Hand-over note after the visit to the robotics course supplier

They teach beginners to program small robots and need a round two-wheel robot chassis: an indoor rolling base on which learners mount their own controller, motor driver and sensors. It is sold without those and without cells. They expect to take 4,000 a year.

What they need:

- Carries 0.4 kg on top, centred anywhere from the middle to over the servo (below).
- At least 0.5 m/s on the level with that load, on alkaline or rechargeable cells.
- Turns on the spot inside a 220 mm circle, because their mazes are that tight. Under 100 mm high as delivered, for the storage trays.
- Under 450 g without cells.
- Runs on dry, dusty wood and vinyl floors with joints up to 1 mm high.

What it must fit:

- AA cells, changed in class without tools.
- Their bench supplies: 6 to 9 V, 5.5 x 2.1 mm plug, centre plus. These must never charge the cells.
- One standard hobby servo, upright through the top and toward the front: case 40.4 x 20 mm, ear holes 48 to 49.5 x 10 mm apart, about 28 mm of case below the ears.
- Boards and brackets of many hole patterns, all with M3 screws.

In use:

- With cells in, it should drive straight ahead before any controller is fitted. Later the learner connects a two-channel driver without cutting or soldering.
- One switch stops both wheels.
- Learners hold wheels fast with the power on. That must not harm the motors or the wiring.

Our side: this goes to our small sheet-metal and moulding shop. It can take on three or four simple moulds but no press tools, and it doesn't make motors or gears.

The designer's answer:

**What the load and the floor ask for**

I allow 388 g for the chassis, 115 g for cells and 400 g of payload: 0.9 kg, or 8.8 N. If the caster carries nothing, each wheel takes 4.4 N.

The floor joints and the drag of the third support set the push. The 220 mm turning circle sets where the axle goes, and the 100 mm height sets how things stack.

**Axle near the middle, cells in front, motors behind**

A robot that turns on the spot sweeps a circle about the middle of its axle. An axle at the rear edge would nearly double the sweep of a round body, so I put it 8 mm behind the deck's centre. One caster stands 76 mm ahead of it. A second caster at the rear would stop tipping, but four supports on a stiff frame can lift a driven wheel at a floor joint.

The cells lie over the caster and the motors point rearward. Pointing forward, the motors would run into the cell holder. The cells' centre is 59.5 mm ahead of the axle and the empty chassis's about 8 mm, so the nose stays down until the payload's centre is (388 x 8 + 115 x 59.5) / 400 = 25 mm behind the axle. With the payload over the servo, 45 mm ahead, the caster carries about 3.6 N.

**Drive: a bought gearmotor on a 65 mm wheel**

The shop makes no gears, so I buy the common plastic gearmotor with a size 130 brushed motor: 1:48, 250 rpm, 0.02 N m lasting and 0.08 N m peak. On a 65 mm tyre 250 rpm is 0.85 m/s. The slower 1:120 kind would give 0.34 m/s and miss the target.

Drag at the worst payload position is about 0.25 x 3.6 N in the dry caster and 0.03 x 5.2 N at the tyres, 1.1 N in all. That is 0.017 N m per wheel, inside the lasting rating. At a 1 mm joint the ball needs 3.6 N x tan (30° + 14°) = 3.5 N, 14° being the angle of that friction. At peak the wheels push 2 x 0.08 / 0.0325 = 4.9 N.

The wheel overhangs its bearing. With 4.4 N at the tyre's middle, the outer bore carries 4.4 x 32.2 / 14.6 = 9.7 N on 5.4 x 2.6 mm, or 0.7 MPa. The acetal shaft sees 4.4 x 16 = 70 N mm where its flats begin, about 7 MPa. The bore's pressure at 0.07 m/s makes 0.05 MPa m/s, half of what acetal takes even dry. The sharp shoulder may double the shaft's stress, still well under acetal's fatigue strength of about 25 MPa.

The wheel's radius also sets the floor height. The gearbox reaches 11.25 mm below the shaft; with 0.75 mm of air and 1.5 mm of sheet, the underside lies 19 mm above the ground. A 45 mm wheel would leave 9 mm, too little for a 15 mm ball.

**A folded base instead of two plates on spacers**

Two flat discs on spacers are easy to cut, but each motor then needs brackets. I fold one blank of 1.5 mm 5052-H32 aluminium into a floor, two 80 mm walls and two inward flanges. The gearboxes bolt inside the walls and the deck screws to the flanges. Without press tools, both sheet pieces are laser cut, then deburred and powder coated.

The lower motor holes, and the spare ones level with them, start 0.05 mm above the bend. Cut flat, they would be pulled out of shape, so they are drilled after bending, in a jig that locates in the upper holes. The holes for the deck's four clinch nuts lie 1.4 mm from the upper bends and are drilled then too. The flanges' long slots, 1.8 mm from those bends, have to be milled then as well. A bench press squeezes the nuts in before coating, and their threads are plugged for it.

The tyres stand 3 mm outside the walls, and the motor screws' heads clear the rims by 1.6 mm.

**A deck that accepts unknown boards**

The deck is a 166 mm disc, 7 mm above the tyres. Fixed hole patterns would suit only some boards, so it has 3.4 mm slots across, along and round the rim. The servo opening is 41 x 20.5 mm. Its 4.5 mm holes, 48.5 mm apart, take M3 screws at any ear spacing in the brief.

**Third support: a captive ball**

A swivel wheel must fit its fork and pivot into 19 mm, and it kicks sideways when the robot reverses. A 15 mm steel ball in a moulded acetal body has no preferred direction. It costs some sliding drag, which is counted above. The body's fingers end 2.9 mm above the ground.

**Wheels made here**

The rims are moulded in ABS and press onto the shafts' flats. The tyres are moulded in natural rubber, hollow, and stretch into grooves in the rims. With the caster body that makes three moulds. One cavity each will do, as 8,000 wheels a year are 32 per working day. But the rim's grooves need side slides, so the shop has to say whether that mould is still simple enough.

**Five cells, and what happens when a wheel is held**

The motors are advised for 6 to 8 V. Four rechargeable cells give 4.8 V and six alkaline ones 9 V; five give 6 or 7.5 V. They sit in a bought open holder, on feet that lift it 0.3 mm clear of the caster's screw heads.

Plus runs through a 0.9 A resettable fuse and the toggle switch to both motors. Each motor has its own 0.4 A resettable fuse. The supply jack has a break contact: its plug disconnects the cells, so the supply can't charge them.

Each motor ends in a keyed two-pole socket. As delivered, the switched supply plugs into both sockets and the robot drives ahead. To steer, the learner moves those plugs to the driver's supply inputs and puts the driver's outputs into the sockets. No lead crosses a moving joint.

**Building it and opening it again**

The caster goes on first, because the holder covers its screws, and the tail skid next. Then come the gearmotors, the holder, the tied sockets and the wheels, pressed on with the inner shaft ends supported. Switch, jack, main fuse and leads are wired to the deck on the bench. The deck goes on with four thumb screws and three connectors, and its leads let it lift 50 mm while connected. All thirteen frame screws are M3.

**Check against the brief**

Not yet in the model below are two changes asked for here: the caster on rollers and the thermal cut-outs. Both hold up its release, and must share the 52 g left. The driver leads are packed loose and aren't drawn.

- Payload 0.4 kg: strength met, as the deck's weakest bars see about 18 MPa and the sheet yields at about 160 MPa. With the payload over the servo the drive has little to spare: a caster friction above 0.3 would pass its lasting torque. To be tested.
- Speed 0.5 m/s: met by calculation on fresh cells, with motors of the listed speed. Rated torque is a quarter of peak, so at 6 V about a quarter of the speed goes, leaving 0.64 m/s. Each motor's fuse takes another 0.7 ohm x 0.3 A = 0.2 V, and cells, main fuse and wiring about 0.7 ohm x 0.6 A = 0.4 V, which leaves about 0.55 m/s. The 0.05 m/s in hand is gone at 5.65 V, or 1.13 V per cell, so nearly empty cells miss it. They are to be tested, and the buyer asked down to what charge the speed must hold.
- Turning circle 220 mm: met at 193 mm. The holder's front corners set it, not the deck; they stand about 6 mm outside the deck's edge, which spoils the round outline. That stays open until the buyer is asked: a 180 mm deck would cover them and sweep 2 x (90 + 8) = 196 mm, but take 15 g of the 52 g.
- Height under 100 mm: met, 89 mm over the switch lever.
- Mass under 450 g: 388 g estimated, and 398 g with the driver leads in the box, to be weighed.
- Floor joints of 1 mm: likely missed from a standstill, to be tested. With the payload over the servo the tyres carry 5.2 N and must push about 3.6 N, a friction of 0.7 on a dusty floor. That is also about all the torque gives on rechargeable cells, where a stalled motor gets 0.74 A instead of 1 A. The caster needs a larger ball on rollers, to lower both angles; its size has to be worked out, and costs room under the cells. Dust in the dry caster is to be tested too.
- Servo, M3 boards and supply plug: met, the jack being for 5.5 x 2.1 mm with plus on its pin. At 9 V the motors run above their advised 8 V, but within their 12 V limit.
- Cells changed without tools: met, as the deck comes up by hand. Without a servo it can probably stay down, as there is 32 mm between cells and deck; under the jack there is less than 20 mm, so the right-hand cells are to be tried that way. A servo leaves about 6 mm, so the deck must come up, and plain screws in loose nuts would take tools. Four red thumb screws hold it instead, in nuts clinched into the flanges. Lifted 50 mm on its leads, it leaves 56 mm under the servo. The screws are aluminium and the nuts steel, so a crossed thread spoils the screw and not the base. The leaflet tells learners to keep their boards off the four heads.
- One switch: met. Straight running: to be tested, as nothing corrects a difference between the two motors. Each 1% turns the robot about 4° per metre, so a limit has to be set and the motors paired to it. No cutting or soldering: met with any driver that has screw terminals. Few drivers have leads with matching connectors, so two plugs and two sockets come in the box, each on 200 mm leads with ferrules. They pass through the 6 mm slots beside the servo, and are long enough for the deck to lift.
- Held wheel: missed, as the fuses aren't sure to trip. On rechargeable cells one held wheel draws an estimated 0.81 A with the other motor off, barely above the 0.8 A that is sure to trip its fuse, and slightly less than 0.8 A while the other runs. With both held on rechargeable cells each draws about 0.74 A, which trips a typical fuse but is under the guaranteed 0.8 A. A driver's voltage drop lowers both currents, so even one held wheel may then fail to trip it. Each motor also needs a thermal cut-out on its can, which opens at any current; its temperature has to be found with one wheel held at 0.8 A, the most that the fuse may let pass. The wiring is met: on a 9 V supply both held motors draw at most 2 x 9 / 6.7 = 2.7 A, and the connectors, jack and switch carry 3 A, the leads 4 A.

Two more weak spots. A start at full voltage can lift the nose: 4.9 N with the centre of mass about 60 mm up gives 290 N mm, against 130 N mm from the weight with the payload central. The learner's program should ramp up; before a controller is fitted, nothing does. A tail skid 52 mm behind the axle therefore catches it after about 5°. The centre of mass is then still 12 mm ahead of the axle, so the nose drops back. The skid is a nylon screw under a 12 mm spacer; its rounded head hangs 4.6 mm above the ground, and a 1 mm joint under the caster lowers it by only 0.7 mm. And the tyres hold on the rims only by their own tension, so creep at a stalled wheel is to be tested.

design.py (build123d, millimetres) builds the pieces and their assembly, and ends with product, the parts list, where each made piece names the folder of its shop programs. Its other words: bodies: what moves as one, the first standing still; joins: how the copies of a body hold; joints: a tree, each at 0 in the pose drawn; holds_by: the pair that keeps a setting, or hand, or load; flexible: thin and springy; couples: gears, screws, belts and cables; rolls: how it runs on the floor; cables: drawn only; order: each copy with the way it comes from, and how far; show: about six seconds of the product at work; along: threaded on before the wire is fixed; in_place: wound, tied or threaded where it sits; yearly: how many are made in a year; spec: the ratings, loads, sizes and flows of such a product; drives: what moves each axis; tools: tool points with their payload. Part 1 of 2:

FILE: design.py
"""Round two-wheel robot chassis. +x is the rear, -y the left side; the deck's centre is x = y = 0."""

import math

from build123d import *


# Layout
SHEET, BEND_R = 1.5, 1.5
M3_HOLE, M3_PITCH = 3.4, 0.5
PRESS, CRUSH, RIB_R = 0.02, 0.2, 0.25  # a moulded socket is a light press, and four crush ribs in it grip if it comes out wide
WASHER_BORE, WASHER_D, WASHER_T = 3.2, 7, 0.5
TYRE_D, TYRE_W, TRACK = 65, 26, 134
AXLE_X, AXLE_Z = 8, TYRE_D / 2
FLOOR_Z, BASE_H, BASE_W = 19, 53, 102  # underside of the base, its height and its width over the walls
FLOOR_TOP, DECK_Z = FLOOR_Z + SHEET, FLOOR_Z + BASE_H
DECK_TOP = DECK_Z + SHEET

# Deck
DECK_D = 166
RIM_SLOT_R, RIM_SLOT_ARC, RIM_SLOTS = 75, 22, 12
CROSS_SLOT_L, CROSS_SLOT_X, CROSS_SLOT_PITCH, CROSS_SLOTS = 50, 26.8, 10.8, 7
LONG_SLOT_X, LONG_SLOTS = -5, [(34.5, 57.5), (55.8, 37.5), (66.6, 8)]  # y, and x of the rear end
DECK_SCREW_Y, DECK_SCREW_REAR, DECK_SCREW_LEFT, DECK_SCREW_RIGHT = 44.5, 37, -11.5, -14.5
THUMB_D, THUMB_H, THUMB_L = 10, 5, 8  # the deck's screws are turned by hand
SERVO_X, SERVO_WINDOW, SERVO_HOLES, SERVO_HOLE = -37.4, (41, 20.5), (48.5, 10), 4.5  # standard hobby servo: case 40.4 x 20, ear holes 48 to 49.5 x 10
SERVO_NICKS, SERVO_SLOT, SERVO_SLOT_Y = (54, 1.6), (46, 6), 19.7
PANEL_X, JACK_Y, SWITCH_Y = -39, 33, 49.5
JACK_THREAD, SWITCH_THREAD, PANEL_PITCH, PANEL_PLAY = 8, 6, 0.75, 0.4

# Base
BASE_X, BASE_D, RECESS_X, RECESS_W = -1.5, 165, 71, 59
NOSE_TIP_R, EAR_TIP_R = 5, 1
WALL_L, RELIEF_W = 80, 2
RELIEF_PAST = 1  # the reliefs reach past the bend
BASE_ARCS = [(76.5, 120.5, 19), (76.5, 144.5, 20), (75.3, 24, 15)]  # radius, start angle, arc; on both sides
TAIL_ARC_R, TAIL_ARC = 61.5, 63
SKID_X, SKID_DROP, SKID_SCREW_L = BASE_X + TAIL_ARC_R, 12, 20  # a spacer in the tail's slot, with a screw head as its foot
OPENING_X, OPENING_Y, OPENING = 12, 27.8, (57.5, 23.5)
SPARE_HOLES = [(-25, 22.3), (47.5, 25.3), (62, 25.3)]
FLANGE_W, FLANGE_CORNER, FLANGE_SLOT_X, FLANGE_SLOT_L = 12, 5, 12, 36
CLINCH_HOLE, CLINCH_COLLAR, CLINCH_D, CLINCH_H = 4.25, 1.35, 6.35, 1.5  # the deck's nuts are fixed in the flanges
HUB_HOLE, PEG_HOLE = 15, 4.4
WALL_SPARES = [(-8.7, 8.75, M3_HOLE), (-15, 4.8, 5)]  # from the axle: along, up and down, diameter
HOOK_WINDOW_X, HOOK_WINDOW, HOOK_NOTCH = 34, (5.4, 14.5), (3.8, 7)

# Caster
CASTER_X, CASTER_HOLES, CASTER_HOLE, CASTER_OPENING = -68, 40, 4.5, 28
BALL_D = 15
BALL_PLAY, FINGER_MOUTH, DRAIN_D = 0.12, 14, 1.5
CASTER_T, CASTER_W, CASTER_END_R = 3, 26, 6
FINGER_T, FINGER_R, FINGER_PAST = 3.9, 10.8, 4.6
FINGER_SLIT = (5.4, 8.4, 5.4)  # from and to a radius, and how wide: each lip is cored from under the flange
BALL_DROP = FLOOR_Z - BALL_D / 2
FINGER_LIP = BALL_DROP + math.sqrt((BALL_D / 2 + BALL_PLAY) ** 2 - (FINGER_MOUTH / 2) ** 2)

# Gearbox of the bought TT gear motor: z is the output shaft, the motor lies along +x, the halves meet at z = 0
DRAFT = 1
BOX_FRONT, BOX_REAR, BOX_W, BOX_T, BOX_CORNER = -11.4, 25.5, 22.5, 18.8, 5
BOX_WALL, BOX_FLOOR, BULKHEAD = 1.2, 1.4, 1.5
BOX_IN = BOX_T / 2 - BOX_FLOOR
NECK_END, NECK_WALL = 36.5, 1
HOOK_X, HOOK_L, HOOK_W, HOOK_H = 30.8, 3.2, 6, 1.5
TAB_L, TAB_W, TAB_T, TAB_HOLE = 5, 5.4, 2.8, 2.8
MOUNT_X, MOUNT_Y, MOUNT_HOLE = 20.5, 8.75, 3.15
LOCATOR_D, LOCATOR_H = 4, 2
BEARING_D, BEARING_H = 8, 1.2  # a ring on the lid lengthens the bore next to the wheel
CASE_SCREW_X, CASE_SCREW_Y, CASE_SCREW_D, CASE_SCREW_L, CASE_SCREW_HEAD, CASE_SCREW_SEAT = 22.6, 4.9, 2, 14, 3.8, 7.4
PEGS, PEG_D, PEG_H = [(-8.1, 8), (7, 9.2), (23.7, 9.2)], 1.4, 2
PIN_D, PIN_L, PIN_FOOT, PIN_PLAY = 2, 18, -8.4, 0.1
SHAFT_D, SHAFT_FLATS, SHAFT_OUT, SHAFT_FLAT_L, SHAFT_BORE = 5.4, 3.7, 9, 7.5, 1.65  # TT gearmotor shaft
RUN_PLAY, END_PLAY, HOLE_PLAY = 0.15, 0.1, 0.25
SHAFT_END = BOX_T / 2 + SHAFT_OUT
SHOULDER = SHAFT_END - SHAFT_FLAT_L
BOX_Y = BASE_W / 2 - SHEET - BOX_T / 2

# Gears: teeth and profile shift of four stages, 47.4 to 1
MODULE, PRESSURE, ROOT_ROUND = 0.5, math.radians(20), 0.1
PINION_THIN, WHEEL_THIN = 0.06, 0.09  # the backlash comes mostly off the wheels
TOOTH_DEPTHS = {8: (0.85, 1.25), 9: (0.9, 1.45), 36: (1.2, 1.25)}  # by teeth: addendum and dedendum in modules, where they are not 1 and 1.25
PINION, CROWN_TEETH = (8, 0.45), 26
CROWN_PINION, SECOND_WHEEL = (9, 0.4), (36, -0.4)
SECOND_PINION, THIRD_WHEEL = (17, 0.1), (28, -0.1)
THIRD_PINION, OUTPUT_WHEEL = (14, 0.2), (31, -0.2)
PIN_X = MODULE * (THIRD_PINION[0] + OUTPUT_WHEEL[0]) / 2
CROWN_IN, CROWN_OUT = 6.2, 7.05
CROWN_Z = (-4, -2.85, 2.95)  # underside, top of the web, top of the pinion
CROWN_TIPS = (-1.78, -1.65)  # at the inner and the outer end of a tooth; contact ratio 1.1 with all play taken up
CROWN_SEAT, THRUST_RING_T = CROWN_Z[0] - 0.02, 0.9  # the crown runs on a ring right under its teeth, so that it can't rock
SECOND_Z = (-1, 1.2, 5)  # underside, top of the wheel, top of the pinion
THIRD_Z = (3.05, 4.75, BOX_IN - END_PLAY)
OUTPUT_Z = (5.1, 7.8, BOX_IN - END_PLAY)  # underside, top of the wheel, top of the collar
PINION_X, PINION_L = 16.7, 4.8

# Motor, size 130: the shaft points to +z from the front face, the tags lie on +y
MOTOR_D, MOTOR_FLATS, CAN_L, CAN_T, CAP_L, CAP_R = 20.1, 15.1, 20, 0.5, 5, 2.4
MOTOR_BOSS_D, MOTOR_BOSS_H, CAP_BOSS_D, CAP_BOSS_H = 6.1, 1.6, 9.6, 1.8
ROTOR_SHAFT_D, ROTOR_FRONT, ROTOR_REAR = 2, 9, -28
ARMATURE_D, ARMATURE_Z, ARMATURE_L, COMMUTATOR_D, BRUSH_Z = 12.8, -5, 8.5, 3.6, -21.8
BRUSH_T, BRUSH_PRELOAD = 0.15, 0.2  # each leaf is drawn free, that far into the commutator
TAG_X, TAG_Y = 8.3, 8.1
NECK_Z = MOTOR_FLATS / 2 + 0.05 + NECK_WALL
MOTOR_END = BOX_REAR + CAN_L + CAP_L
STRAP_T, STRAP_W, STRAP_END_W, STRAP_TIP = 0.8, 9.6, 14, 28
STRAP_END = MOTOR_END - 0.35  # moulded short, so that it pulls the motor into its seat
STRAP_KNEE = STRAP_END - CAP_R

# Wheel: z is the axle, z = 0 the middle of the tyre, +z the outer face
RIM_D, RIM_W, RIM_LIP, BARREL_D, RIM_MOUTH = 51, 24, 1.4, 48.4, 44.8
BEAD_W, LEDGE_Z, LEDGE_D = 2.4, 3, 41
SPOKES, SPOKE_TIP_W, SPOKE_ROOT_W, SPOKE_FACE, SPOKE_KNEE = 5, 5, 8.4, 11.6, (20.3, 10.4)
STAR_D, DISH_D, DISH_FLOOR, CAP_D, CAP_TOP, DIMPLE_R = 22, 18, 5.3, 9.4, 8.3, 12.5
MOCK_NUTS, MOCK_NUT_R = 4, 6.3
HUB_D = 13
RIB_PITCH, RIB_START = 2.4, 1
SPOKE_T, WEB_T, WEB_END, EJECTOR_R, EJECTOR_D = 2.8, 1.6, -2, 18.5, 2.6  # a web stands behind each spoke, with a pad for an ejector
WHEEL_TURN = 12 * 360 / OUTPUT_WHEEL[0]
HUB_END = BOX_Y + SHOULDER - TRACK / 2
TREAD_BLOCKS, TREAD_DEPTH, TREAD_GAP = 30, 0.8, 1.3
TREAD_ROWS = [(0.9, 3.7), (4.7, 7.5), (8.5, 12.4)]
TREAD_WAVE = [(0, 0), (4.2, 1.7), (8, 0.4), (14, 0)]  # across the tyre, along it
TYRE_WALL, TYRE_STRETCH = 2.5, 0.6  # hollow, and its beads are that much under the barrel's radius

# Cell holder, bought with its leads: five AA cells (14.5 x 50.5) lie along x
BAYS, BAY_PITCH, CELL_D = 5, 15.5, 14.5
TRAY_X, TRAY_L, TRAY_W, TRAY_H, TRAY_WALL, TRAY_CORNER = -51.5, 57.4, 78.8, 15, 1.5, 3
WING_H, WING_GAP, TRAY_NOTCH, DIVIDER_T, DIVIDER_H, DIVIDER_RAMP = 13.5, 2.5, (20, 8), 1, (5, 14), (14, 6)
BAY_MOUTH, LIP_H, DIVIDER_GAP = 13.3, 1.2, 1.2  # lips on the dividers' free ends snap over the cells
TRAY_FEET, REAR_FOOT, REAR_FOOT_D = 3.2, (TRAY_L / 2 - 3, TRAY_W / 2 - 2), 2.4  # feet keep the tray level over the caster's screw heads
TRAY_SCREW_Y, TRAY_SEAT = 29.5, -1.2
TRAY_Z, CONTACT_Z = FLOOR_TOP + TRAY_FEET, TRAY_WALL + CELL_D / 2
EYELET_D, EYELET_HEAD, EYELET_SEAT, LINK_T, LINK_W, TAG_REACH = 3, 5, 0.3, 0.3, 7, 4.6
LINK_HOLE, LINK_CORNER = EYELET_D + 0.2, 1.5
SPRING_WIRE, SPRING_FREE, SPRING_COILS, SPRING_BASE_R, SPRING_TIP_R = 0.5, 11.5, 4, 3.9, 2.9  # the eyelet's head passes through the tip
CONTACT_X = TRAY_L / 2 - TRAY_WALL
SPRING_BAYS = [(-1, 2), (-1, 0), (-1, -2), (1, 1), (1, -1)]  # end wall (-1 the front), bay
LINK_BAYS = [(-1, 0.5), (-1, -1.5), (1, 1.5), (1, -0.5)]
TAG_BAYS = {"black": (-1, 2), "red": (1, -2)}
LEAD_WINDOW, LEADS_Y = (4.5, 7), 15  # each lead drops through the floor under its tag, and both leave together at the rear

# Switch and jack
SWITCH_CASE, SWITCH_BUSH, SWITCH_PIVOT, SWITCH_LEVER, SWITCH_TILT, SWITCH_TAG_PITCH = (13.2, 7.9, 9.7), 9, 6.9, 11.1, 12.5, 4.7
PANEL_NUT_H, TAG_L = 2, 4.2
SWITCH_Z = DECK_Z - PANEL_NUT_H
JACK_NECK, JACK_BODY, JACK_TAG_R, JACK_WASHER_D, TAG_EYE = 4, 9, 2.8, 11.5, 1.3
JACK_TAGS = {"pin": 90, "sleeve": -90, "break": 0}  # degrees round the jack; a plug parts the break contact from the sleeve

# Wiring
WIRE_D = 1.4
FUSE_D, FUSE_T, FUSE_WIRE, FUSE_PITCH, FUSE_REACH, FUSE_SPAN, FUSE_TIP = 7.4, 3.1, 0.5, 5.1, 6.5, 12, 3.2
POLE_PITCH, POLES, CRIMP_D, CONTACT_PIN_D = 2.5, {"red": 1, "black": -1}, 1.6, 0.7  # two-pole wire connectors of the JST RCY kind
SOCKET_W, SOCKET_T, SOCKET_L, PLUG_W, PLUG_T, PLUG_L, PLUG_IN = 7, 4.4, 17, 5.2, 2.6, 14, 8
PLUG_PLAY, PLUG_KEY, BARB_W, BARB_L, BARB_H = 0.1, 0.7, 2, 2, 0.5
PLUG_Z, BARB_Z = SOCKET_L - PLUG_IN, SOCKET_L - 2
MATED_L = PLUG_Z + PLUG_L
TIE_W, TIE_T, TIE_HEAD, BUNDLE_D = 2.5, 1, (5, 3.6, 4.7), 3 * WIRE_D
TIE_ROOM, TIE_Z = (TAB_L - TIE_T) / 2 + 0.1, 2.5  # a connector's tie runs through the hole in a gearbox's tab

UP, DOWN = (Align.CENTER, Align.CENTER, Align.MIN), (Align.CENTER, Align.CENTER, Align.MAX)
FORWARD = (Align.MIN, Align.CENTER, Align.CENTER)
SLOPE, BORE_SLOPE = math.tan(math.radians(DRAFT)), 0.01


def both_sides(points):
    return [(x, side * y) for x, y in points for side in (1, -1)]


def arc(radius, start, size):
    return Edge.make_circle(radius, start_angle=start, end_angle=start + size)


def post(diameter, z0, z1, slope=SLOPE):
    """A drafted round boss or cored hole, of that diameter at z0 and growing toward z1."""
    way = (0, 0, math.copysign(1, z1 - z0))
    return Solid.make_cone(diameter / 2, diameter / 2 + slope * abs(z1 - z0), abs(z1 - z0), Plane((0, 0, z0), z_dir=way))


def drafted(outline, height, angle=DRAFT):
    """A prism on a level outline, narrowing away from it."""
    with BuildPart() as prism:
        extrude(outline, amount=abs(height), dir=(0, 0, math.copysign(1, height)))
        walls = [f for f in prism.faces() if abs(f.normal_at().Z) < 0.5]
        draft(walls, Plane(outline.center(), z_dir=(0, 0, math.copysign(1, height))), angle)
    return prism.part


def flatted(diameter, flats):
    with BuildSketch() as outline:
        Circle(diameter / 2)
        Rectangle(diameter + 1, flats, mode=Mode.INTERSECT)
    return outline.sketch


def turned(points):
    """A section (r, z) in the plane XZ."""
    with BuildSketch(Plane.XZ) as section:
        with BuildLine():
            Polyline(*points, close=True)
        make_face()
    return section.sketch


# ---- Frame

def deck_outline():
    with BuildSketch() as outline:
        Circle(DECK_D / 2)
        with PolarLocations(0, RIM_SLOTS):
            SlotArc(arc(RIM_SLOT_R, -RIM_SLOT_ARC / 2, RIM_SLOT_ARC), M3_HOLE, mode=Mode.SUBTRACT)
        with Locations((CROSS_SLOT_X, 0)), GridLocations(CROSS_SLOT_PITCH, 0, CROSS_SLOTS, 1):
            SlotOverall(CROSS_SLOT_L, M3_HOLE, rotation=90, mode=Mode.SUBTRACT)
        slots = [(LONG_SLOT_X, rear, side * y) for y, rear in LONG_SLOTS for side in (1, -1)]
        slots += [(DECK_SCREW_LEFT, DECK_SCREW_REAR, -DECK_SCREW_Y), (DECK_SCREW_RIGHT, DECK_SCREW_REAR, DECK_SCREW_Y)]
        for front, rear, y in slots:
            with Locations(((front + rear) / 2, y)):
                SlotCenterToCenter(rear - front, M3_HOLE, mode=Mode.SUBTRACT)
        with Locations((SERVO_X, 0)):
            RectangleRounded(*SERVO_WINDOW, SHEET / 2, mode=Mode.SUBTRACT)
            SlotOverall(*SERVO_NICKS, mode=Mode.SUBTRACT)
            with GridLocations(*SERVO_HOLES, 2, 2):
                Circle(SERVO_HOLE / 2, mode=Mode.SUBTRACT)
            with GridLocations(0, 2 * SERVO_SLOT_Y, 1, 2):
                SlotOverall(*SERVO_SLOT, mode=Mode.SUBTRACT)
        for y, thread in ((JACK_Y, JACK_THREAD), (SWITCH_Y, SWITCH_THREAD)):
            with Locations((PANEL_X, y)):
                Circle((thread + PANEL_PLAY) / 2, mode=Mode.SUBTRACT)
    return outline.sketch


def make_deck():
    with BuildPart() as deck:
        extrude(deck_outline(), amount=SHEET)
    return deck.part


BEND_OUT = BEND_R + SHEET
FLOOR_Y = BASE_W / 2 - BEND_OUT  # where the floor starts to bend


def floor_outline():
    with BuildSketch() as outline:
        with Locations((BASE_X, 0)):
            Circle(BASE_D / 2)
        with Locations(*both_sides([(AXLE_X, FLOOR_Y + BASE_D / 2)])):
            Rectangle(WALL_L + 2 * RELIEF_W, BASE_D, mode=Mode.SUBTRACT)  # wheel bays
        with Locations((RECESS_X + BASE_D / 2, 0)):
            Rectangle(BASE_D, RECESS_W, mode=Mode.SUBTRACT)
        tips = [v for v in outline.vertices() if math.hypot(v.X - BASE_X, v.Y) > BASE_D / 2 - 0.1 and abs(v.Y) > 1]
        fillet([v for v in tips if v.X < 0], NOSE_TIP_R)
        fillet([v for v in outline.vertices() if any(v.distance_to(t) < 0.01 for t in tips if t.X > 0)], EAR_TIP_R)
        for end in (1, -1):
            with Locations(*both_sides([(AXLE_X + end * (WALL_L + RELIEF_W) / 2, FLOOR_Y)])):
                SlotCenterToCenter(2 * RELIEF_PAST, RELIEF_W, rotation=90, mode=Mode.SUBTRACT)
        with Locations((BASE_X, 0)):
            for radius, start, size in BASE_ARCS:
                SlotArc(arc(radius, start, size), M3_HOLE, mode=Mode.SUBTRACT)
                SlotArc(arc(radius, -start - size, size), M3_HOLE, mode=Mode.SUBTRACT)
            SlotArc(arc(TAIL_ARC_R, -TAIL_ARC / 2, TAIL_ARC), M3_HOLE, mode=Mode.SUBTRACT)
        with Locations(*both_sides([(OPENING_X, OPENING_Y)])):
            SlotOverall(*OPENING, mode=Mode.SUBTRACT)
        with Locations(*both_sides([*SPARE_HOLES, (TRAY_X, TRAY_SCREW_Y)])):
            Circle(M3_HOLE / 2, mode=Mode.SUBTRACT)
        with Locations((CASTER_X, 0)):
            Circle(CASTER_OPENING / 2, mode=Mode.SUBTRACT)
            with GridLocations(0, CASTER_HOLES, 1, 2):
                Circle(CASTER_HOLE / 2, mode=Mode.SUBTRACT)
    return outline.sketch


def wall_holes():
    """The openings of a wall, about the axle."""
    with BuildSketch() as holes:
        Circle(HUB_HOLE / 2)
        with Locations((PIN_X, 0)):
            Circle(PEG_HOLE / 2)
        for along, up, diameter in [(MOUNT_X, MOUNT_Y, M3_HOLE), *WALL_SPARES]:
            with Locations(*both_sides([(along, up)])):
                Circle(diameter / 2)
        with Locations((HOOK_WINDOW_X, 0)):
            RectangleRounded(*HOOK_WINDOW, 2.2)
            RectangleRounded(*HOOK_NOTCH, 0.8, align=(Align.MAX, Align.CENTER))
    return holes.sketch


def flange_cuts():
    """The slot and the two cut corners of a top flange; y runs inward from the wall's outer face."""
    with BuildSketch() as cuts:
        with Locations((FLANGE_SLOT_X, BASE_W / 2 - DECK_SCREW_Y)):
            SlotOverall(FLANGE_SLOT_L, M3_HOLE)
        with Locations((AXLE_X, FLANGE_W)), GridLocations(WALL_L, 0, 2, 1):
            RegularPolygon(FLANGE_CORNER, 4)
    return cuts.sketch


def make_base():
    with BuildPart() as base:
        with BuildSketch(Plane.YZ.offset(AXLE_X)) as walls:
            with Locations((0, BASE_H / 2)):
                RectangleRounded(BASE_W, BASE_H, BEND_OUT)
                RectangleRounded(BASE_W - 2 * SHEET, BASE_H - 2 * SHEET, BEND_R, mode=Mode.SUBTRACT)
            Rectangle(2 * FLOOR_Y, BASE_H, mode=Mode.SUBTRACT)
            with Locations((0, BASE_H)):
                Rectangle(BASE_W - 2 * FLANGE_W, BASE_H, mode=Mode.SUBTRACT)
        extrude(amount=WALL_L / 2, both=True)
        with BuildSketch(Plane.XZ):
            with Locations((AXLE_X, AXLE_Z - FLOOR_Z)):
                add(wall_holes())
        extrude(amount=BASE_W, both=True, mode=Mode.SUBTRACT)
        with BuildSketch(Plane.XY.offset(BASE_H)):
            with Locations((0, -BASE_W / 2)):
                add(flange_cuts())
            mirror(about=Plane.XZ)
            with Locations(*DECK_SCREWS):
                Circle(CLINCH_HOLE / 2)
        extrude(amount=-SHEET, mode=Mode.SUBTRACT)
        extrude(floor_outline(), amount=SHEET)
    return base.part


# ---- Caster: the flange lies on z = 0, the fingers point to +z

def finger_slit():
    """The room under the lip of a finger that stands on +x."""
    inner, outer, width = FINGER_SLIT
    with BuildPart() as slit:
        roof = [(outer - 0.7, BALL_DROP + 1.6), (FINGER_MOUTH / 2 - 0.2, FINGER_LIP + 0.5), (inner + 0.85, FINGER_LIP + 0.5)]
        revolve(turned([(inner, 0), (outer, 0), *roof]), Axis.Z)
        with BuildSketch(Plane.YZ):
            Trapezoid(width, FINGER_LIP + 1, 87, align=(Align.CENTER, Align.MIN))
        extrude(amount=FINGER_R, mode=Mode.INTERSECT)
    return slit.part


def make_caster_body():
    top = BALL_DROP + FINGER_PAST
    lean = math.asin((CASTER_W / 2 - CASTER_END_R) / (CASTER_HOLES / 2))
    tip = CASTER_HOLES / 2 + CASTER_END_R / math.sin(lean)
    with BuildPart() as fingers:
        with BuildSketch() as root:
            Rectangle(2 * FINGER_R, FINGER_T)
        add(drafted(root.sketch, top))
        fillet(fingers.edges().filter_by(Axis.Y).group_by(Axis.Z)[-1], 1.6)
    with BuildPart() as caster:
        with BuildSketch() as flange:
            Polygon((tip * math.tan(lean), 0), (0, tip), (-tip * math.tan(lean), 0), (0, -tip), align=None)
            fillet(flange.vertices(), CASTER_END_R)
        add(drafted(flange.sketch, CASTER_T), mode=Mode.REPLACE)
        fillet(caster.edges().group_by(Axis.Z)[-1], 0.5)
        with PolarLocations(0, 2, angular_range=180):
            add(fingers.part)
        land = caster.faces().filter_by(Plane.XY).group_by(Axis.Z)[1][0]
        fillet(land.inner_wires().edges(), 0.6)
        with Locations((0, 0, BALL_DROP)):
            Sphere(BALL_D / 2 + BALL_PLAY, mode=Mode.SUBTRACT)
        revolve(turned([(0, BALL_DROP), (FINGER_MOUTH / 2, BALL_DROP), (FINGER_MOUTH / 2, FINGER_LIP + 0.4), (BALL_D / 2 + 0.1, top), (0, top)]), Axis.Z, mode=Mode.SUBTRACT)  # lead-in
        with PolarLocations(0, 4):
            add(finger_slit(), mode=Mode.SUBTRACT)
        with GridLocations(0, CASTER_HOLES, 1, 2):
            Hole(M3_HOLE / 2)
        add(post(DRAIN_D, 0, BALL_DROP), mode=Mode.SUBTRACT)
    return caster.part


def make_caster_ball():
    with BuildPart() as ball:
        Sphere(BALL_D / 2)
    return ball.part


# ---- Gearbox, bought; its inside is drawn as such units are built, and its gears and bores are greased

def shaft_diameter(z):
    """From each shoulder to its gear the output shaft is drafted."""
    return SHAFT_D + 2 * BORE_SLOPE * (z + SHOULDER)


def box_outline(inset=0.0, rear=BOX_REAR):
    with BuildSketch() as outline:
        with Locations((BOX_FRONT + inset, 0)):
            Rectangle(rear - BOX_FRONT - inset, BOX_W - 2 * inset, align=(Align.MIN, Align.CENTER))
        fillet(outline.vertices().group_by(Axis.X)[0], BOX_CORNER - inset)
    return outline.sketch


def gear_room():
    """The hollow of a half, without the bosses of its wall."""
    with BuildPart() as room:
        add(drafted(box_outline(BOX_WALL, BOX_REAR - BULKHEAD), BOX_IN))
        for diameter, places in ((PEG_D + 2, PEGS), (MOUNT_HOLE + 2, [(MOUNT_X, MOUNT_Y)]), (2 * CASE_SCREW_D, [(CASE_SCREW_X, CASE_SCREW_Y)])):
            with Locations(*both_sides(places)):
                add(post(diameter, 0, BOX_IN), mode=Mode.SUBTRACT)
        with BuildSketch():
            Polygon((MOUNT_X, MOUNT_Y), (CASE_SCREW_X, CASE_SCREW_Y), (BOX_REAR, CASE_SCREW_Y), (BOX_REAR, BOX_W / 2), (MOUNT_X, BOX_W / 2), align=None)
            mirror(about=Plane.XZ)
        extrude(amount=BOX_IN, mode=Mode.SUBTRACT)
    return room.part


def motor_room():
    """The cradle in the neck; the motor seats on its drafted front."""
    seat = BOX_REAR - SLOPE * (MOTOR_FLATS / 2 - 1)
    with BuildPart() as cradle:
        with BuildSketch(Plane.YZ.offset(BOX_REAR - 1)):
            add(flatted(MOTOR_D + 0.1, MOTOR_FLATS + 0.1))
        extrude(amount=NECK_END)
        extrude(turned([(0, -BOX_T), (seat - SLOPE * BOX_T, -BOX_T), (seat + SLOPE * BOX_T, BOX_T), (0, BOX_T)]), amount=BOX_W, both=True, mode=Mode.SUBTRACT)
    return cradle.part


def gearbox_half():
    """What case and lid share; the open side is z = 0."""
    with BuildPart() as neck:
        with BuildSketch(Plane.YZ.offset(BOX_REAR - 1)):
            add(flatted(MOTOR_D + 0.1 + 2 * NECK_WALL, 2 * NECK_Z))
        extrude(amount=NECK_END)
        with BuildSketch():
            Rectangle(2 * NECK_END, 2 * BOX_W)
        extrude(amount=BOX_T, taper=DRAFT, mode=Mode.INTERSECT)
    with BuildPart() as half:
        add(drafted(box_outline(), BOX_T / 2))
        fillet([e for e in half.edges().group_by(Axis.Z)[-1] if e.center().X < BOX_REAR - 1], 0.7)
        add(neck.part)
        add(motor_room(), mode=Mode.SUBTRACT)
        add(gear_room(), mode=Mode.SUBTRACT)
        with Locations(Location((BOX_REAR - BULKHEAD / 2, 0, 0), (0, 90, 0))):
            Cylinder(MOTOR_BOSS_D / 2 + 0.05, BULKHEAD + 0.6, mode=Mode.SUBTRACT)  # centres the motor's boss
        with BuildSketch():
            with Locations((BOX_FRONT - TAB_L, 0)):
                RectangleRounded(TAB_L + BOX_WALL - 0.2, TAB_W, 0.5, align=(Align.MIN, Align.CENTER))
            with Locations((BOX_FRONT - TAB_L / 2 + 0.1, 0)):
                Circle(TAB_HOLE / 2, mode=Mode.SUBTRACT)
        extrude(amount=TAB_T / 2)
        hook = [(HOOK_X, NECK_Z), (HOOK_X + HOOK_L, NECK_Z), (HOOK_X + HOOK_L / 2 - 0.5, NECK_Z + HOOK_H), (HOOK_X, NECK_Z + HOOK_H)]
        extrude(turned(hook), amount=HOOK_W / 2, both=True)
    return half.part


def make_gearbox_case():
    """The inboard half."""
    with BuildPart() as case:
        add(gearbox_half())
        add(post(SHAFT_D + 2.1, END_PLAY - SECOND_Z[0], BOX_IN))
        add(post(shaft_diameter(-BOX_T / 2) + RUN_PLAY, BOX_T / 2, 0, BORE_SLOPE), mode=Mode.SUBTRACT)
        with Locations(*both_sides([(MOUNT_X, MOUNT_Y)])):
            add(post(MOUNT_HOLE, BOX_T / 2, 0, BORE_SLOPE), mode=Mode.SUBTRACT)
        with Locations((PIN_X, 0)):
            add(post(2 * CROWN_OUT, -CROWN_SEAT, BOX_IN))
            add(post(2 * (CROWN_OUT - THRUST_RING_T), BOX_IN, -CROWN_SEAT), mode=Mode.SUBTRACT)
            add(post(PIN_D + 2.4, END_PLAY - CROWN_SEAT, BOX_IN))
            Cylinder(PIN_D / 2, -PIN_FOOT, align=UP, mode=Mode.SUBTRACT)
        with Locations(*both_sides([(CASE_SCREW_X, CASE_SCREW_Y)])):
            Cylinder(CASE_SCREW_D / 2, CASE_SCREW_L - CASE_SCREW_SEAT + 1.4, align=UP, mode=Mode.SUBTRACT)
        with Locations(*both_sides(PEGS)):
            Cylinder(PEG_D / 2, PEG_H, align=DOWN)
        chamfer(case.edges().group_by(Axis.Z)[0], 0.25)
    return case.part


def make_gearbox_lid():
    """The half that lies against the wall."""
    screws = both_sides([(CASE_SCREW_X, CASE_SCREW_Y)])
    with BuildPart() as lid:
        add(gearbox_half())
        add(post(BEARING_D, BOX_T / 2 + BEARING_H, BOX_T / 2))
        add(post(shaft_diameter(-BOX_T / 2) + RUN_PLAY, BOX_T / 2 + BEARING_H, 0, BORE_SLOPE), mode=Mode.SUBTRACT)
        with Locations((PIN_X, 0, BOX_T / 2)):
            Cylinder(LOCATOR_D / 2, LOCATOR_H, align=UP)
        chamfer(lid.edges().group_by(Axis.Z)[-1], 0.4)
        with Locations((PIN_X, 0)):
            Cylinder((PIN_D + PIN_PLAY) / 2, PIN_FOOT + PIN_L + 0.3, align=UP, mode=Mode.SUBTRACT)
        with Locations(*screws):
            add(post(CASE_SCREW_HEAD + 1.8, CASE_SCREW_SEAT - 1.2, BOX_IN + 0.3))
            add(post(CASE_SCREW_D + HOLE_PLAY, CASE_SCREW_SEAT, 0, BORE_SLOPE), mode=Mode.SUBTRACT)
            add(post(CASE_SCREW_HEAD + HOLE_PLAY, CASE_SCREW_SEAT, BOX_T / 2), mode=Mode.SUBTRACT)
        with Locations(*both_sides([(MOUNT_X, MOUNT_Y)])):
            add(post(MOUNT_HOLE, BOX_T / 2, 0, BORE_SLOPE), mode=Mode.SUBTRACT)
        with Locations(*both_sides(PEGS)):
            add(post(PEG_D + HOLE_PLAY, PEG_H + 0.5, 0, BORE_SLOPE), mode=Mode.SUBTRACT)
    return lid.part


def tooth_half_angle(gear, radius):
    teeth, shift = gear
    base = MODULE * teeth / 2 * math.cos(PRESSURE)
    angle = math.acos(min(base / radius, 1))
    thinning = WHEEL_THIN if teeth > 20 else PINION_THIN
    pitch_half = (math.pi / 2 + 2 * shift * math.tan(PRESSURE) - thinning / MODULE) / teeth
    return pitch_half + math.tan(PRESSURE) - PRESSURE - math.tan(angle) + angle


def gear_outline(gear, gap_ahead=False):
    """Involute teeth, one of them on +x; with gap_ahead a gap lies on -x."""
    teeth, shift = gear
    pitch = MODULE * teeth / 2
    addendum, dedendum = TOOTH_DEPTHS.get(teeth, (1, 1.25))
    tip, root = pitch + MODULE * (addendum + shift), pitch - MODULE * (dedendum - shift)
    heel = root + ROOT_ROUND
    foot = max(heel, pitch * math.cos(PRESSURE))
    polar = lambda r, a: (r * math.cos(a), r * math.sin(a))
    flank = [(r, tooth_half_angle(gear, r)) for r in (foot, 0.6 * foot + 0.4 * tip, tip)]
    with BuildLine() as tooth:
        for side in (1, -1):
            ThreePointArc(*[polar(r, side * a) for r, a in flank])
            if foot > heel:
                Line(polar(heel, side * flank[0][1]), polar(foot, side * flank[0][1]))
        Line(polar(tip, -flank[2][1]), polar(tip, flank[2][1]))
        ThreePointArc(polar(heel, flank[0][1]), polar(root - ROOT_ROUND / 2, math.pi / teeth), polar(heel, 2 * math.pi / teeth - flank[0][1]))
    ring = PolarLocations(0, teeth, start_angle=gap_ahead * (180 + 180 / teeth))
    with BuildSketch() as outline:
        make_face([place * edge for place in ring for edge in tooth.edges()])
    return outline.sketch


def make_pinion():
    with BuildPart() as pinion:
        extrude(gear_outline(PINION), amount=PINION_L)
        Hole(ROTOR_SHAFT_D / 2)
    return pinion.part


def crown_tooth_section(radius, tip_z):
    """At each radius a crown tooth is the rack that the pinion rolls on there."""
    rolling = radius * PINION[0] / CROWN_TEETH
    lean = math.tan(math.acos(MODULE * PINION[0] / 2 * math.cos(PRESSURE) / rolling))
    half = rolling * (math.pi / PINION[0] - tooth_half_angle(PINION, rolling)) - WHEEL_THIN / 2
    foot, tip = [(half - (rolling + z) * lean, z) for z in (CROWN_Z[1], tip_z)]
    with BuildSketch(Plane.YZ.offset(radius)) as section:
        Polygon(foot, tip, (-tip[0], tip[1]), (-foot[0], foot[1]), align=None)
    return section.sketch


def make_crown_gear():
    with BuildPart() as tooth:
        loft([crown_tooth_section(*end) for end in zip((CROWN_IN, CROWN_OUT), CROWN_TIPS)], ruled=True)
    with BuildPart() as gear:
        with Locations((0, 0, CROWN_Z[0])):
            Cylinder(CROWN_OUT + 0.1, CROWN_Z[1] - CROWN_Z[0], align=UP)
        with PolarLocations(0, CROWN_TEETH, start_angle=180 / CROWN_TEETH):
            add(tooth.part)
        extrude(Pos(0, 0, CROWN_Z[1]) * gear_outline(CROWN_PINION, gap_ahead=True), amount=CROWN_Z[2] - CROWN_Z[1])
        Hole((PIN_D + RUN_PLAY) / 2)
    return gear.part


def compound_gear(wheel, pinion, levels, bore, gap_ahead):
    with BuildPart() as gear:
        extrude(Pos(0, 0, levels[0]) * gear_outline(wheel, gap_ahead), amount=levels[1] - levels[0])
        extrude(Pos(0, 0, levels[1]) * gear_outline(pinion, gap_ahead), amount=levels[2] - levels[1])
        add(post(bore, levels[0], levels[2], BORE_SLOPE), mode=Mode.SUBTRACT)
    return gear.part


def make_second_gear():
    return compound_gear(SECOND_WHEEL, SECOND_PINION, SECOND_Z, shaft_diameter(SECOND_Z[0]) + RUN_PLAY, gap_ahead=False)


def make_third_gear():
    return compound_gear(THIRD_WHEEL, THIRD_PINION, THIRD_Z, PIN_D + RUN_PLAY, gap_ahead=True)


def make_output_shaft():
    with BuildPart() as shaft:
        extrude(flatted(SHAFT_D, SHAFT_FLATS), amount=SHAFT_END, both=True)
        chamfer(shaft.edges().group_by(Axis.Z)[0] + shaft.edges().group_by(Axis.Z)[-1], 0.3)
        for shoulder in (SHOULDER, -SHOULDER):
            add(post(SHAFT_D, shoulder, OUTPUT_Z[0], BORE_SLOPE))
        extrude(Pos(0, 0, OUTPUT_Z[0]) * gear_outline(OUTPUT_WHEEL), amount=OUTPUT_Z[1] - OUTPUT_Z[0])
        with Locations((0, 0, OUTPUT_Z[1])):
            Cylinder(SHAFT_D / 2 + 1, OUTPUT_Z[2] - OUTPUT_Z[1], align=UP)  # thrust collar
        for end in (SHAFT_END, -SHAFT_END):
            add(post(SHAFT_BORE, 0, end, BORE_SLOPE), mode=Mode.SUBTRACT)
    return shaft.part


def strap_section(out):
    """What lies within the strap's inner face (out = 0) or outer face; the legs open a little toward their tips."""
    flat = MOTOR_FLATS / 2 + out
    leg = [(STRAP_TIP, NECK_Z + (out or 0.08)), (NECK_END, NECK_Z + out), (STRAP_KNEE - 1, flat), (STRAP_END + out, flat)]
    with BuildSketch(Plane.XZ) as section:
        Polygon(*[(x, -z) for x, z in leg], *leg[::-1], align=None)
        fillet(vertices().group_by(Axis.X)[-1], CAP_R + out)
    return section.sketch


def make_motor_strap():
    with BuildPart() as strap:
        extrude(strap_section(STRAP_T), amount=STRAP_W / 2, both=True)
        chamfer(strap.edges().filter_by(Axis.Z).group_by(Axis.X)[0], 1)
        extrude(strap_section(0), amount=STRAP_W, both=True, mode=Mode.SUBTRACT)
        with Locations((HOOK_X, 0, 0)):
            Box(HOOK_L + 0.3, HOOK_W + 0.3, 2 * BOX_T, align=FORWARD, mode=Mode.SUBTRACT)
        with BuildSketch(Plane.YZ.offset(STRAP_END)):
            add(flatted(STRAP_END_W, MOTOR_FLATS - 2 * CAP_R))
        extrude(amount=STRAP_T)
        with BuildSketch(Plane.YZ.offset(STRAP_END)):
            add(flatted(CAP_BOSS_D + 0.3, CAP_BOSS_D - 1.2))
        extrude(amount=STRAP_T, mode=Mode.SUBTRACT)
    return strap.part


# ---- Motor of the gear motor

def make_motor_can():
    with BuildPart() as can:
        extrude(flatted(MOTOR_D, MOTOR_FLATS), amount=-CAN_L)
        fillet(can.edges().group_by(Axis.Z)[-1], 0.9)
        extrude(Pos(0, 0, -CAN_T) * flatted(MOTOR_D - 2 * CAN_T, MOTOR_FLATS - 2 * CAN_T), amount=-CAN_L, mode=Mode.SUBTRACT)
        Cylinder(MOTOR_BOSS_D / 2, MOTOR_BOSS_H, align=UP)
        Hole(MOTOR_BOSS_D / 2 - CAN_T)
        with Locations((0, 0, -CAN_L)), GridLocations(MOTOR_D - 1.3 * CAN_T, 0, 2, 1):
            Box(CAN_T, 2.2, 2, align=DOWN)  # tabs that hold the end cap
    return can.part


def make_motor_bush():
    with BuildPart() as bush:
        with Locations((0, 0, -CAN_T)):
            Cylinder(MOTOR_BOSS_D / 2 - CAN_T, MOTOR_BOSS_H + CAN_T, align=UP)
        Hole(ROTOR_SHAFT_D / 2 + 0.02)
    return bush.part


def make_motor_magnet():
    with BuildPart() as magnet:
        with BuildSketch(Plane.XY.offset(ARMATURE_Z + 2)):
            Circle(MOTOR_D / 2 - CAN_T)
            Circle(ARMATURE_D / 2 + 0.4, mode=Mode.SUBTRACT)
            Rectangle(MOTOR_D, ARMATURE_D - 1, align=(Align.MIN, Align.CENTER), mode=Mode.INTERSECT)
        extrude(amount=-ARMATURE_L - 4)
    return magnet.part


def make_motor_brush():
    """A leaf on the commutator, whose tail is the solder tag."""
    touch, thick = COMMUTATOR_D / 2 - BRUSH_PRELOAD, BRUSH_T
    inner = [(touch, -1.5), (touch, 2.5), (STRAP_W / 2 + 0.4, 5.5), (STRAP_W / 2 + 0.4, TAG_Y + thick / 2), (TAG_X + 1.2, TAG_Y + thick / 2)]
    outer = [(x + thick * (k < 4), y - thick * (0, 0.4, 0.4, 1, 1)[k]) for k, (x, y) in enumerate(inner)]
    with BuildPart() as brush:
        with BuildSketch():
            Polygon(*outer, *inner[::-1], align=None)
        extrude(amount=1.1, both=True)
        with Locations(Location((TAG_X, TAG_Y, 0), (90, 0, 0))):
            Cylinder(0.5, 1, mode=Mode.SUBTRACT)
    return brush.part


BRUSH_PLACES = [Location((0, 0, BRUSH_Z), (0, turn, 0)) for turn in (0, 180)]


def make_motor_cap():
    with BuildPart() as cap:
        extrude(Pos(0, 0, -CAN_L) * flatted(MOTOR_D, MOTOR_FLATS), amount=-CAP_L)
        fillet(cap.edges().group_by(Axis.Z)[0], CAP_R)
        extrude(Pos(0, 0, -CAN_L) * flatted(MOTOR_D - 2 * CAN_T, MOTOR_FLATS - 2 * CAN_T), amount=1.5)
        extrude(Pos(0, 0, -CAN_L - CAP_L) * flatted(CAP_BOSS_D, CAP_BOSS_D - 1.5), amount=-CAP_BOSS_H)
        extrude(Pos(0, 0, 1.5 - CAN_L) * flatted(MOTOR_D - 4, MOTOR_FLATS - 3), amount=-CAP_L + 0.2, mode=Mode.SUBTRACT)
        Hole(ROTOR_SHAFT_D / 2 + 0.02, -ROTOR_REAR)
        with Locations((0, 0, -CAN_L)), GridLocations(MOTOR_D, 0, 2, 1):
            Box(2.5, 2.6, CAP_L, align=DOWN, mode=Mode.SUBTRACT)  # notches for the can's tabs
        with Locations(*BRUSH_PLACES):
            add(make_motor_brush(), mode=Mode.SUBTRACT)
    return cap.part


def make_rotor_shaft():
    with BuildPart() as shaft:
        with Locations((0, 0, ROTOR_REAR)):
            Cylinder(ROTOR_SHAFT_D / 2, ROTOR_FRONT - ROTOR_REAR, align=UP)
        chamfer(shaft.edges().filter_by(GeomType.CIRCLE), 0.2)
        with Locations((0, 0, -CAN_T - END_PLAY)):
            Cylinder(1.7, 0.6, align=DOWN)  # thrust washer
    return shaft.part


def make_rotor_core():
    with BuildPart() as core:
        with BuildSketch(Plane.XY.offset(ARMATURE_Z)):
            Circle(ARMATURE_D / 2)
            Circle(ARMATURE_D / 2 - 1, mode=Mode.SUBTRACT)
            with PolarLocations(ARMATURE_D / 2, 3, start_angle=60):
                Rectangle(4, 1.8, mode=Mode.SUBTRACT)
            with PolarLocations(0, 3):
                Rectangle(ARMATURE_D / 2 - 0.5, 1.8, align=(Align.MIN, Align.CENTER))
            Circle(2)
            Circle(ROTOR_SHAFT_D / 2, mode=Mode.SUBTRACT)
        extrude(amount=-ARMATURE_L)
    return core.part


def make_rotor_coil():
    with BuildPart() as coil:
        with BuildSketch(Plane.YZ.offset(2.1)):
            RectangleRounded(5.6, ARMATURE_L + 3.8, 1.9)
            Rectangle(1.8, ARMATURE_L, mode=Mode.SUBTRACT)
        extrude(amount=2.4)
    return coil.part


def make_commutator():
    with BuildPart() as commutator:
        with Locations((0, 0, 1.8 - CAN_L - CAP_L)):
            Cylinder(COMMUTATOR_D / 2, 5.5, align=UP)
            with PolarLocations(COMMUTATOR_D / 2, 3):
                Box(0.6, 0.3, 4, align=UP, mode=Mode.SUBTRACT)  # the gaps lie in line with the rotor's poles, so that it runs alike both ways
        with Locations((0, 0, 2.3 - CAN_L)):
            Cylinder(3.5, 1, align=UP)  # varistor ring against sparks
        Hole(ROTOR_SHAFT_D / 2, -ROTOR_REAR)
    return commutator.part


# ---- Wheel

def spoke_window():
    """The opening between two spokes, about +x, running out past the barrel."""
    half = math.pi / SPOKES
    on_spoke = lambda r, w: (r * math.cos(half) + w / 2 * math.sin(half), r * math.sin(half) - w / 2 * math.cos(half))
    lean = (SPOKE_ROOT_W - SPOKE_TIP_W) / (SPOKE_KNEE[0] - STAR_D / 2)
    root, tip = on_spoke(STAR_D / 2 + 3, SPOKE_ROOT_W - 3 * lean - 1), on_spoke(RIM_D / 2, SPOKE_TIP_W - 1)
    with BuildSketch() as window:
        with BuildLine():
            ThreePointArc(root, (STAR_D / 2, 0), (root[0], -root[1]))
            Polyline(root, tip, (RIM_D, 0), (tip[0], -tip[1]), (root[0], -root[1]))
        make_face()
    return window.sketch


def spoke_hollow():
    """The ring-shaped room behind the spokes."""
    inner, outer = STAR_D / 2 - 0.3, LEDGE_D / 2
    return turned([(inner - 0.3, LEDGE_Z), (inner, SPOKE_FACE - SPOKE_T), (outer - 0.3, SPOKE_KNEE[1] - SPOKE_T), (outer, LEDGE_Z)])


def spoke_web():
    """The web behind the spoke on +x, from the hub to the barrel."""
    root, rim = SPOKE_FACE - SPOKE_T + 0.3, RIM_MOUTH / 2 + 0.4
    side = [(HUB_D / 2, LEDGE_Z + 0.5), (DISH_D / 2 + 0.8, LEDGE_Z + 0.5), (DISH_D / 2 + 0.8, root), (SPOKE_KNEE[0] + 0.5, SPOKE_KNEE[1] - SPOKE_T + 0.3), (rim, LEDGE_Z), (rim, WEB_END), (HUB_D / 2, LEDGE_Z - 1)]
    with BuildPart() as web:
        with BuildSketch(Plane.XY.offset(root)) as foot:
            Rectangle(RIM_D, WEB_T, align=(Align.MIN, Align.CENTER))
        add(drafted(foot.sketch, WEB_END - root), mode=Mode.REPLACE)
        extrude(turned(side), amount=WEB_T, both=True, mode=Mode.INTERSECT)
        with Locations((EJECTOR_R, 0)):
            add(post(EJECTOR_D, WEB_END + 0.5, root - 0.5))
    return web.part


def make_rim():
    lip, barrel, mouth, edge = RIM_D / 2, BARREL_D / 2, RIM_MOUTH / 2, RIM_W / 2
    bead = edge - RIM_LIP - BEAD_W
    outside = [(lip - 0.3, edge), (lip, edge - 0.3), (lip, edge - RIM_LIP), (barrel, edge - RIM_LIP), (barrel, bead), (barrel + 1, bead - 0.1), (barrel + 1, bead - 1.1), (barrel, bead - 1.2)]
    inside = [(mouth + 0.4, -edge), (mouth, 0.4 - edge), (mouth - 0.25, LEDGE_Z), (LEDGE_D / 2 - 0.5, LEDGE_Z), (LEDGE_D / 2 - 0.5, LEDGE_Z + 1.3), (mouth - 0.3, LEDGE_Z + 1.5), (mouth - 0.1, edge - 0.5), (mouth + 0.4, edge)]
    with BuildPart() as star:
        face = [(DISH_D / 2 + 0.2, SPOKE_FACE), (STAR_D / 2, SPOKE_FACE), SPOKE_KNEE, (mouth - 0.9, SPOKE_KNEE[1] - 0.9), (mouth + 0.4, SPOKE_KNEE[1] - 4), (mouth + 0.4, LEDGE_Z)]
        dish = [(0, LEDGE_Z), (0, CAP_TOP), (CAP_D / 2 - 0.3, CAP_TOP), (CAP_D / 2, CAP_TOP - 0.3), (CAP_D / 2 + 0.1, DISH_FLOOR), (DISH_D / 2 - 1.8, DISH_FLOOR), (DISH_D / 2 - 0.8, DISH_FLOOR + 1)]
        revolve(turned(face + dish), Axis.Z)
        window = drafted(Pos(0, 0, edge) * spoke_window(), LEDGE_Z - edge)
        with PolarLocations(0, SPOKES, start_angle=180 / SPOKES):
            add(window, mode=Mode.SUBTRACT)
        with Locations((0, 0, SPOKE_FACE)), PolarLocations(DIMPLE_R, SPOKES):
            Cylinder(0.5, 1.2, mode=Mode.SUBTRACT)
        with Locations((0, 0, DISH_FLOOR)), PolarLocations(MOCK_NUT_R, MOCK_NUTS, start_angle=45):
            Cone(0.7, 0.5, 1.6, align=UP)  # mock wheel nuts
    with BuildPart() as rim:
        revolve(turned(outside + [(r, -z) for r, z in outside[::-1]] + inside), Axis.Z)
        add(star.part)
        revolve(spoke_hollow(), Axis.Z, mode=Mode.SUBTRACT)
        with PolarLocations(0, SPOKES):
            add(spoke_web())
        add(post(HUB_D, HUB_END, LEDGE_Z))
        socket, socket_end = flatted(SHAFT_D - PRESS, SHAFT_FLATS - PRESS), HUB_END + SHAFT_FLAT_L + 0.5  # takes a TT gearmotor shaft
        extrude(Pos(0, 0, HUB_END) * socket, amount=socket_end - HUB_END, mode=Mode.SUBTRACT)
        with Locations((0, 0, socket_end)), GridLocations(RIB_PITCH, SHAFT_FLATS - CRUSH + 2 * RIB_R, 2, 2):
            Cylinder(RIB_R, socket_end - HUB_END - RIB_START, align=DOWN)
        core = flatted(SHAFT_D - CRUSH, SHAFT_FLATS - CRUSH - 0.1)
        extrude(Pos(0, 0, socket_end) * core, amount=CAP_TOP - 2 - socket_end, taper=0.6, mode=Mode.SUBTRACT)
        chamfer(rim.edges().group_by(Axis.Z)[0], 0.3)
    return rim.part

def tyre_section(depth):
    """The outside of the tyre, that much under the tread."""
    crown, side, lip, edge = TYRE_D / 2 - depth, TYRE_W / 2, RIM_D / 2, RIM_W / 2
    with BuildSketch(Plane.XZ) as section:
        with BuildLine():
            ThreePointArc((crown - 0.5, 2.8 - side), (crown, 0), (crown - 0.5, side - 2.8))
            for s in (1, -1):
                ThreePointArc((crown - 0.5, s * (side - 2.8)), (crown - 1.3, s * (side - 0.9)), (crown - 3 + depth / 2, s * side))
                ThreePointArc((crown - 3 + depth / 2, s * side), (lip + 1.6, s * (side - 0.25)), (lip + 0.1, s * (edge - 0.4)))
                Polyline((lip + 0.1, s * (edge - 0.4)), (lip + 0.1, s * (edge - RIM_LIP)), (BARREL_D / 2 - TYRE_STRETCH, s * (edge - RIM_LIP)), (BARREL_D / 2 - TYRE_STRETCH, 0))
        make_face()
    return section.sketch


def tyre_hollow():
    """The air inside the tyre."""
    roof, wall, bead = TYRE_D / 2 - TREAD_DEPTH - TYRE_WALL, TYRE_W / 2 - TYRE_WALL - 0.3, RIM_W / 2 - RIM_LIP - BEAD_W
    half = [(BARREL_D / 2 - 1, bead), (RIM_D / 2 + 0.8, bead), (RIM_D / 2 + 2.2, wall), (roof - 1.4, wall), (roof - 0.4, wall - 1.3), (roof, 3)]
    return turned(half + [(r, -z) for r, z in half[::-1]])


def make_tyre():
    with BuildPart() as blocks:
        revolve(tyre_section(0), Axis.Z)
        Cylinder(TYRE_D / 2 - 2.4, TYRE_W, mode=Mode.SUBTRACT)
        wave = [(-z, along) for z, along in TREAD_WAVE[:0:-1]] + TREAD_WAVE
        half = math.pi * (TYRE_D - 2) / TREAD_BLOCKS / 2 - TREAD_GAP / 2
        with BuildSketch(Plane.YZ):
            Polygon(*[(along - 0.8 + half, z) for z, along in wave], *[(along - 0.8 - half, z) for z, along in wave[::-1]], align=None)
            with BuildSketch(mode=Mode.INTERSECT):
                for z0, z1 in TREAD_ROWS:
                    with GridLocations(0, z0 + z1, 1, 2):
                        Rectangle(TYRE_W, z1 - z0)
        extrude(amount=TYRE_D, mode=Mode.INTERSECT)
    with BuildPart() as tyre:
        revolve(tyre_section(TREAD_DEPTH), Axis.Z)
        with PolarLocations(0, TREAD_BLOCKS):
            add(blocks.part)
        revolve(tyre_hollow(), Axis.Z, mode=Mode.SUBTRACT)
    return tyre.part


# ---- Cell holder, bought: z = 0 is the underside of its floor

def bay_place(end, bay, depth=0.0):
    """On the inside of an end wall, with z toward the cell and x along the wall."""
    return Plane((end * (CONTACT_X - depth), bay * BAY_PITCH, CONTACT_Z), x_dir=(0, 1, 0), z_dir=(-end, 0, 0)).location


def across(half):
    """A section's points on both sides of its middle line."""
    return half + [(-u, z) for u, z in half[::-1]]


def make_tray():
    half_l, cells_w, (low, high) = TRAY_L / 2, (BAYS - 1) * BAY_PITCH, DIVIDER_H
    with BuildPart() as divider:
        with BuildSketch(Plane.YZ):
            neck, lip = DIVIDER_T / 2, (BAY_PITCH - BAY_MOUTH) / 2
            Polygon(*across([(neck + 2, TRAY_WALL), (neck, low - 1), (neck, high - 2 * LIP_H), (lip, high - LIP_H), (0.3, high)]), align=None)
        extrude(amount=CONTACT_X, both=True)
        extrude(turned(across([(half_l - DIVIDER_RAMP[0], low), (half_l - DIVIDER_RAMP[1], high)])), amount=BAY_PITCH, both=True, mode=Mode.SUBTRACT)
        with Locations((0, 0, low)), GridLocations(2 * CONTACT_X, 0, 2, 1):
            Box(2 * DIVIDER_GAP, BAY_PITCH, high, align=UP, mode=Mode.SUBTRACT)
    with BuildPart() as tray:
        with BuildSketch(Plane.YZ):  # the floor, and side walls that curl over the outer cells as wings
            for width, height, mode in ((TRAY_W, CONTACT_Z, Mode.ADD), (cells_w + CELL_D, CELL_D / 2, Mode.SUBTRACT)):
                with Locations((0, CONTACT_Z)):
                    SlotCenterToCenter(cells_w, width - cells_w, mode=mode)
                    Rectangle(width, height, align=(Align.CENTER, Align.MAX), mode=mode)
            Rectangle(TRAY_W, WING_H, align=(Align.CENTER, Align.MIN), mode=Mode.INTERSECT)
        extrude(amount=CONTACT_X, both=True)
        with Locations((0, 0, TRAY_NOTCH[1])):
            Box(TRAY_NOTCH[0], TRAY_W, TRAY_H, align=UP, mode=Mode.SUBTRACT)  # finger notches
        with Locations((0, 0, CONTACT_Z)), GridLocations(2 * CONTACT_X, 0, 2, 1):
            Box(2 * WING_GAP, TRAY_W, TRAY_H, align=UP, mode=Mode.SUBTRACT)
        with BuildSketch(Plane.YZ.offset(CONTACT_X), Plane.YZ.offset(-half_l)):
            Rectangle(TRAY_W, TRAY_H, align=(Align.CENTER, Align.MIN))
            fillet(vertices().group_by(Axis.Y)[-1], TRAY_CORNER)
        extrude(amount=TRAY_WALL)
        with GridLocations(0, BAY_PITCH, 1, BAYS - 1):
            add(divider.part)
        for end, bay in LINK_BAYS:
            with Locations((end * half_l, bay * BAY_PITCH, CONTACT_Z)):
                Box(2 * TRAY_WALL, 1.5, LINK_W + 0.6, mode=Mode.SUBTRACT)  # a slot behind each link
        for end in (1, -1):
            with Locations(*[bay_place(end, bay - BAYS // 2, -TRAY_WALL) for bay in range(BAYS)]):
                Cylinder(EYELET_D / 2 + 0.05, 4, mode=Mode.SUBTRACT)
                Cylinder(EYELET_D + 0.4, EYELET_SEAT, align=UP, mode=Mode.SUBTRACT)
        with Locations(*both_sides([(0, TRAY_SCREW_Y)])):
            add(post(3 * M3_HOLE - 1.5, -TRAY_FEET, 0))
            Hole(M3_HOLE / 2)
            with Locations((0, 0, TRAY_SEAT)):
                Cylinder(3.05, TRAY_WALL - TRAY_SEAT, align=UP, mode=Mode.SUBTRACT)  # the screw head sinks under the cell
        with Locations(*both_sides([REAR_FOOT])):
            add(post(REAR_FOOT_D, -TRAY_FEET, 0))
        with Locations(*[(end * (CONTACT_X - LEAD_WINDOW[0] / 2), bay * BAY_PITCH) for end, bay in TAG_BAYS.values()]):
            Box(*LEAD_WINDOW, TRAY_WALL, align=UP, mode=Mode.SUBTRACT)
    return tray.part


def make_contact_link():
    with BuildPart() as link:
        with BuildSketch():
            RectangleRounded(BAY_PITCH + LINK_W, LINK_W, LINK_CORNER)
            with GridLocations(BAY_PITCH, 0, 2, 1):
                Circle(LINK_HOLE / 2, mode=Mode.SUBTRACT)
        extrude(amount=LINK_T)
    return link.part


def make_solder_tag():
    """Its lead is soldered on before it is clinched into the tray."""
    with BuildPart() as tag:
        with BuildSketch():
            Circle(LINK_W / 2 - 0.3)
            with Locations((TAG_REACH / 2, 0)):
                SlotCenterToCenter(TAG_REACH, 2.6)
            Circle(LINK_HOLE / 2, mode=Mode.SUBTRACT)
            with Locations((TAG_REACH, 0)):
                Circle(0.6, mode=Mode.SUBTRACT)
        extrude(amount=LINK_T)
    return tag.part


def make_cell_spring():
    """One flat turn under the eyelet's head, half a turn outward, then a cone; drawn free, as no cell is in."""
    wire, steps = SPRING_WIRE / 2, 12
    start, path = EYELET_D / 2 + wire + 0.05, []
    for k in range(round((SPRING_COILS + 1.5) * steps) + 1):
        turn = k / steps
        out, cone = min(max(2 * turn - 2, 0), 1), max(turn - 1.5, 0) / SPRING_COILS
        r = start + 0.6 * min(turn, 1) + (SPRING_BASE_R - start - 0.6) * out - (SPRING_BASE_R - SPRING_TIP_R) * cone
        path.append((r * math.cos(2 * math.pi * turn), r * math.sin(2 * math.pi * turn), wire + (SPRING_FREE - SPRING_WIRE) * cone * cone * (3 - 2 * cone)))
    with BuildPart() as spring:
        with BuildLine() as coil:
            Spline(*path)
        with BuildSketch(Plane(coil.line @ 0, z_dir=coil.line % 0)):
            Circle(wire)
        sweep(path=coil.line, is_frenet=True)
    return spring.part


def eyelet(grip, head):
    """As clinched: the head inside on z = grip, the rolled rim outside the end wall."""
    tube, back = EYELET_D / 2, CONTACT_X - TRAY_L / 2 + EYELET_SEAT
    with BuildPart() as rivet:
        rim = [(tube, back), (tube + 1.1, back), (tube + 0.9, back - 0.4), (tube, back - 0.5), (tube - 0.3, back - 0.2)]
        revolve(turned(rim + [(tube - 0.3, grip + head), (tube + 0.4, grip + head), (EYELET_HEAD / 2, grip + 0.2), (EYELET_HEAD / 2, grip), (tube, grip)]), Axis.Z)
    return rivet.part


def make_plus_eyelet():
    return eyelet(LINK_T, 0.7)


def make_spring_eyelet():
    return eyelet(LINK_T + SPRING_WIRE, 0.3)


# ---- Switch and jack, bought: z = 0 is the face toward the deck

def make_switch_bush():
    length, width, depth = SWITCH_CASE
    with BuildPart() as bush:
        Box(length, width, 0.6, align=DOWN)
        with GridLocations(0, width - 0.3, 1, 2):
            Box(length - 3, 0.3, depth - 3, align=DOWN)  # the frame grips the case
        Cylinder(SWITCH_THREAD / 2, SWITCH_BUSH, align=UP)
        chamfer(bush.edges().group_by(Axis.Z)[-1], 0.4)
        with Locations((0, 0, SWITCH_PIVOT - 2.4)):
            Cylinder(2.2, SWITCH_BUSH, align=UP, mode=Mode.SUBTRACT)
    return bush.part


def make_switch_case():
    length, width, depth = SWITCH_CASE
    with BuildPart() as case:
        with Locations((0, 0, -0.6)):
            Box(length, width - 0.6, depth - 0.6, align=DOWN)
        chamfer(case.edges().group_by(Axis.Z)[0], 0.5)
        with Locations((0, 0, -depth)), GridLocations(SWITCH_TAG_PITCH, 0, 2, 1):
            Box(1, width, 1.2, align=UP, mode=Mode.SUBTRACT)  # grooves between the tags
    return case.part
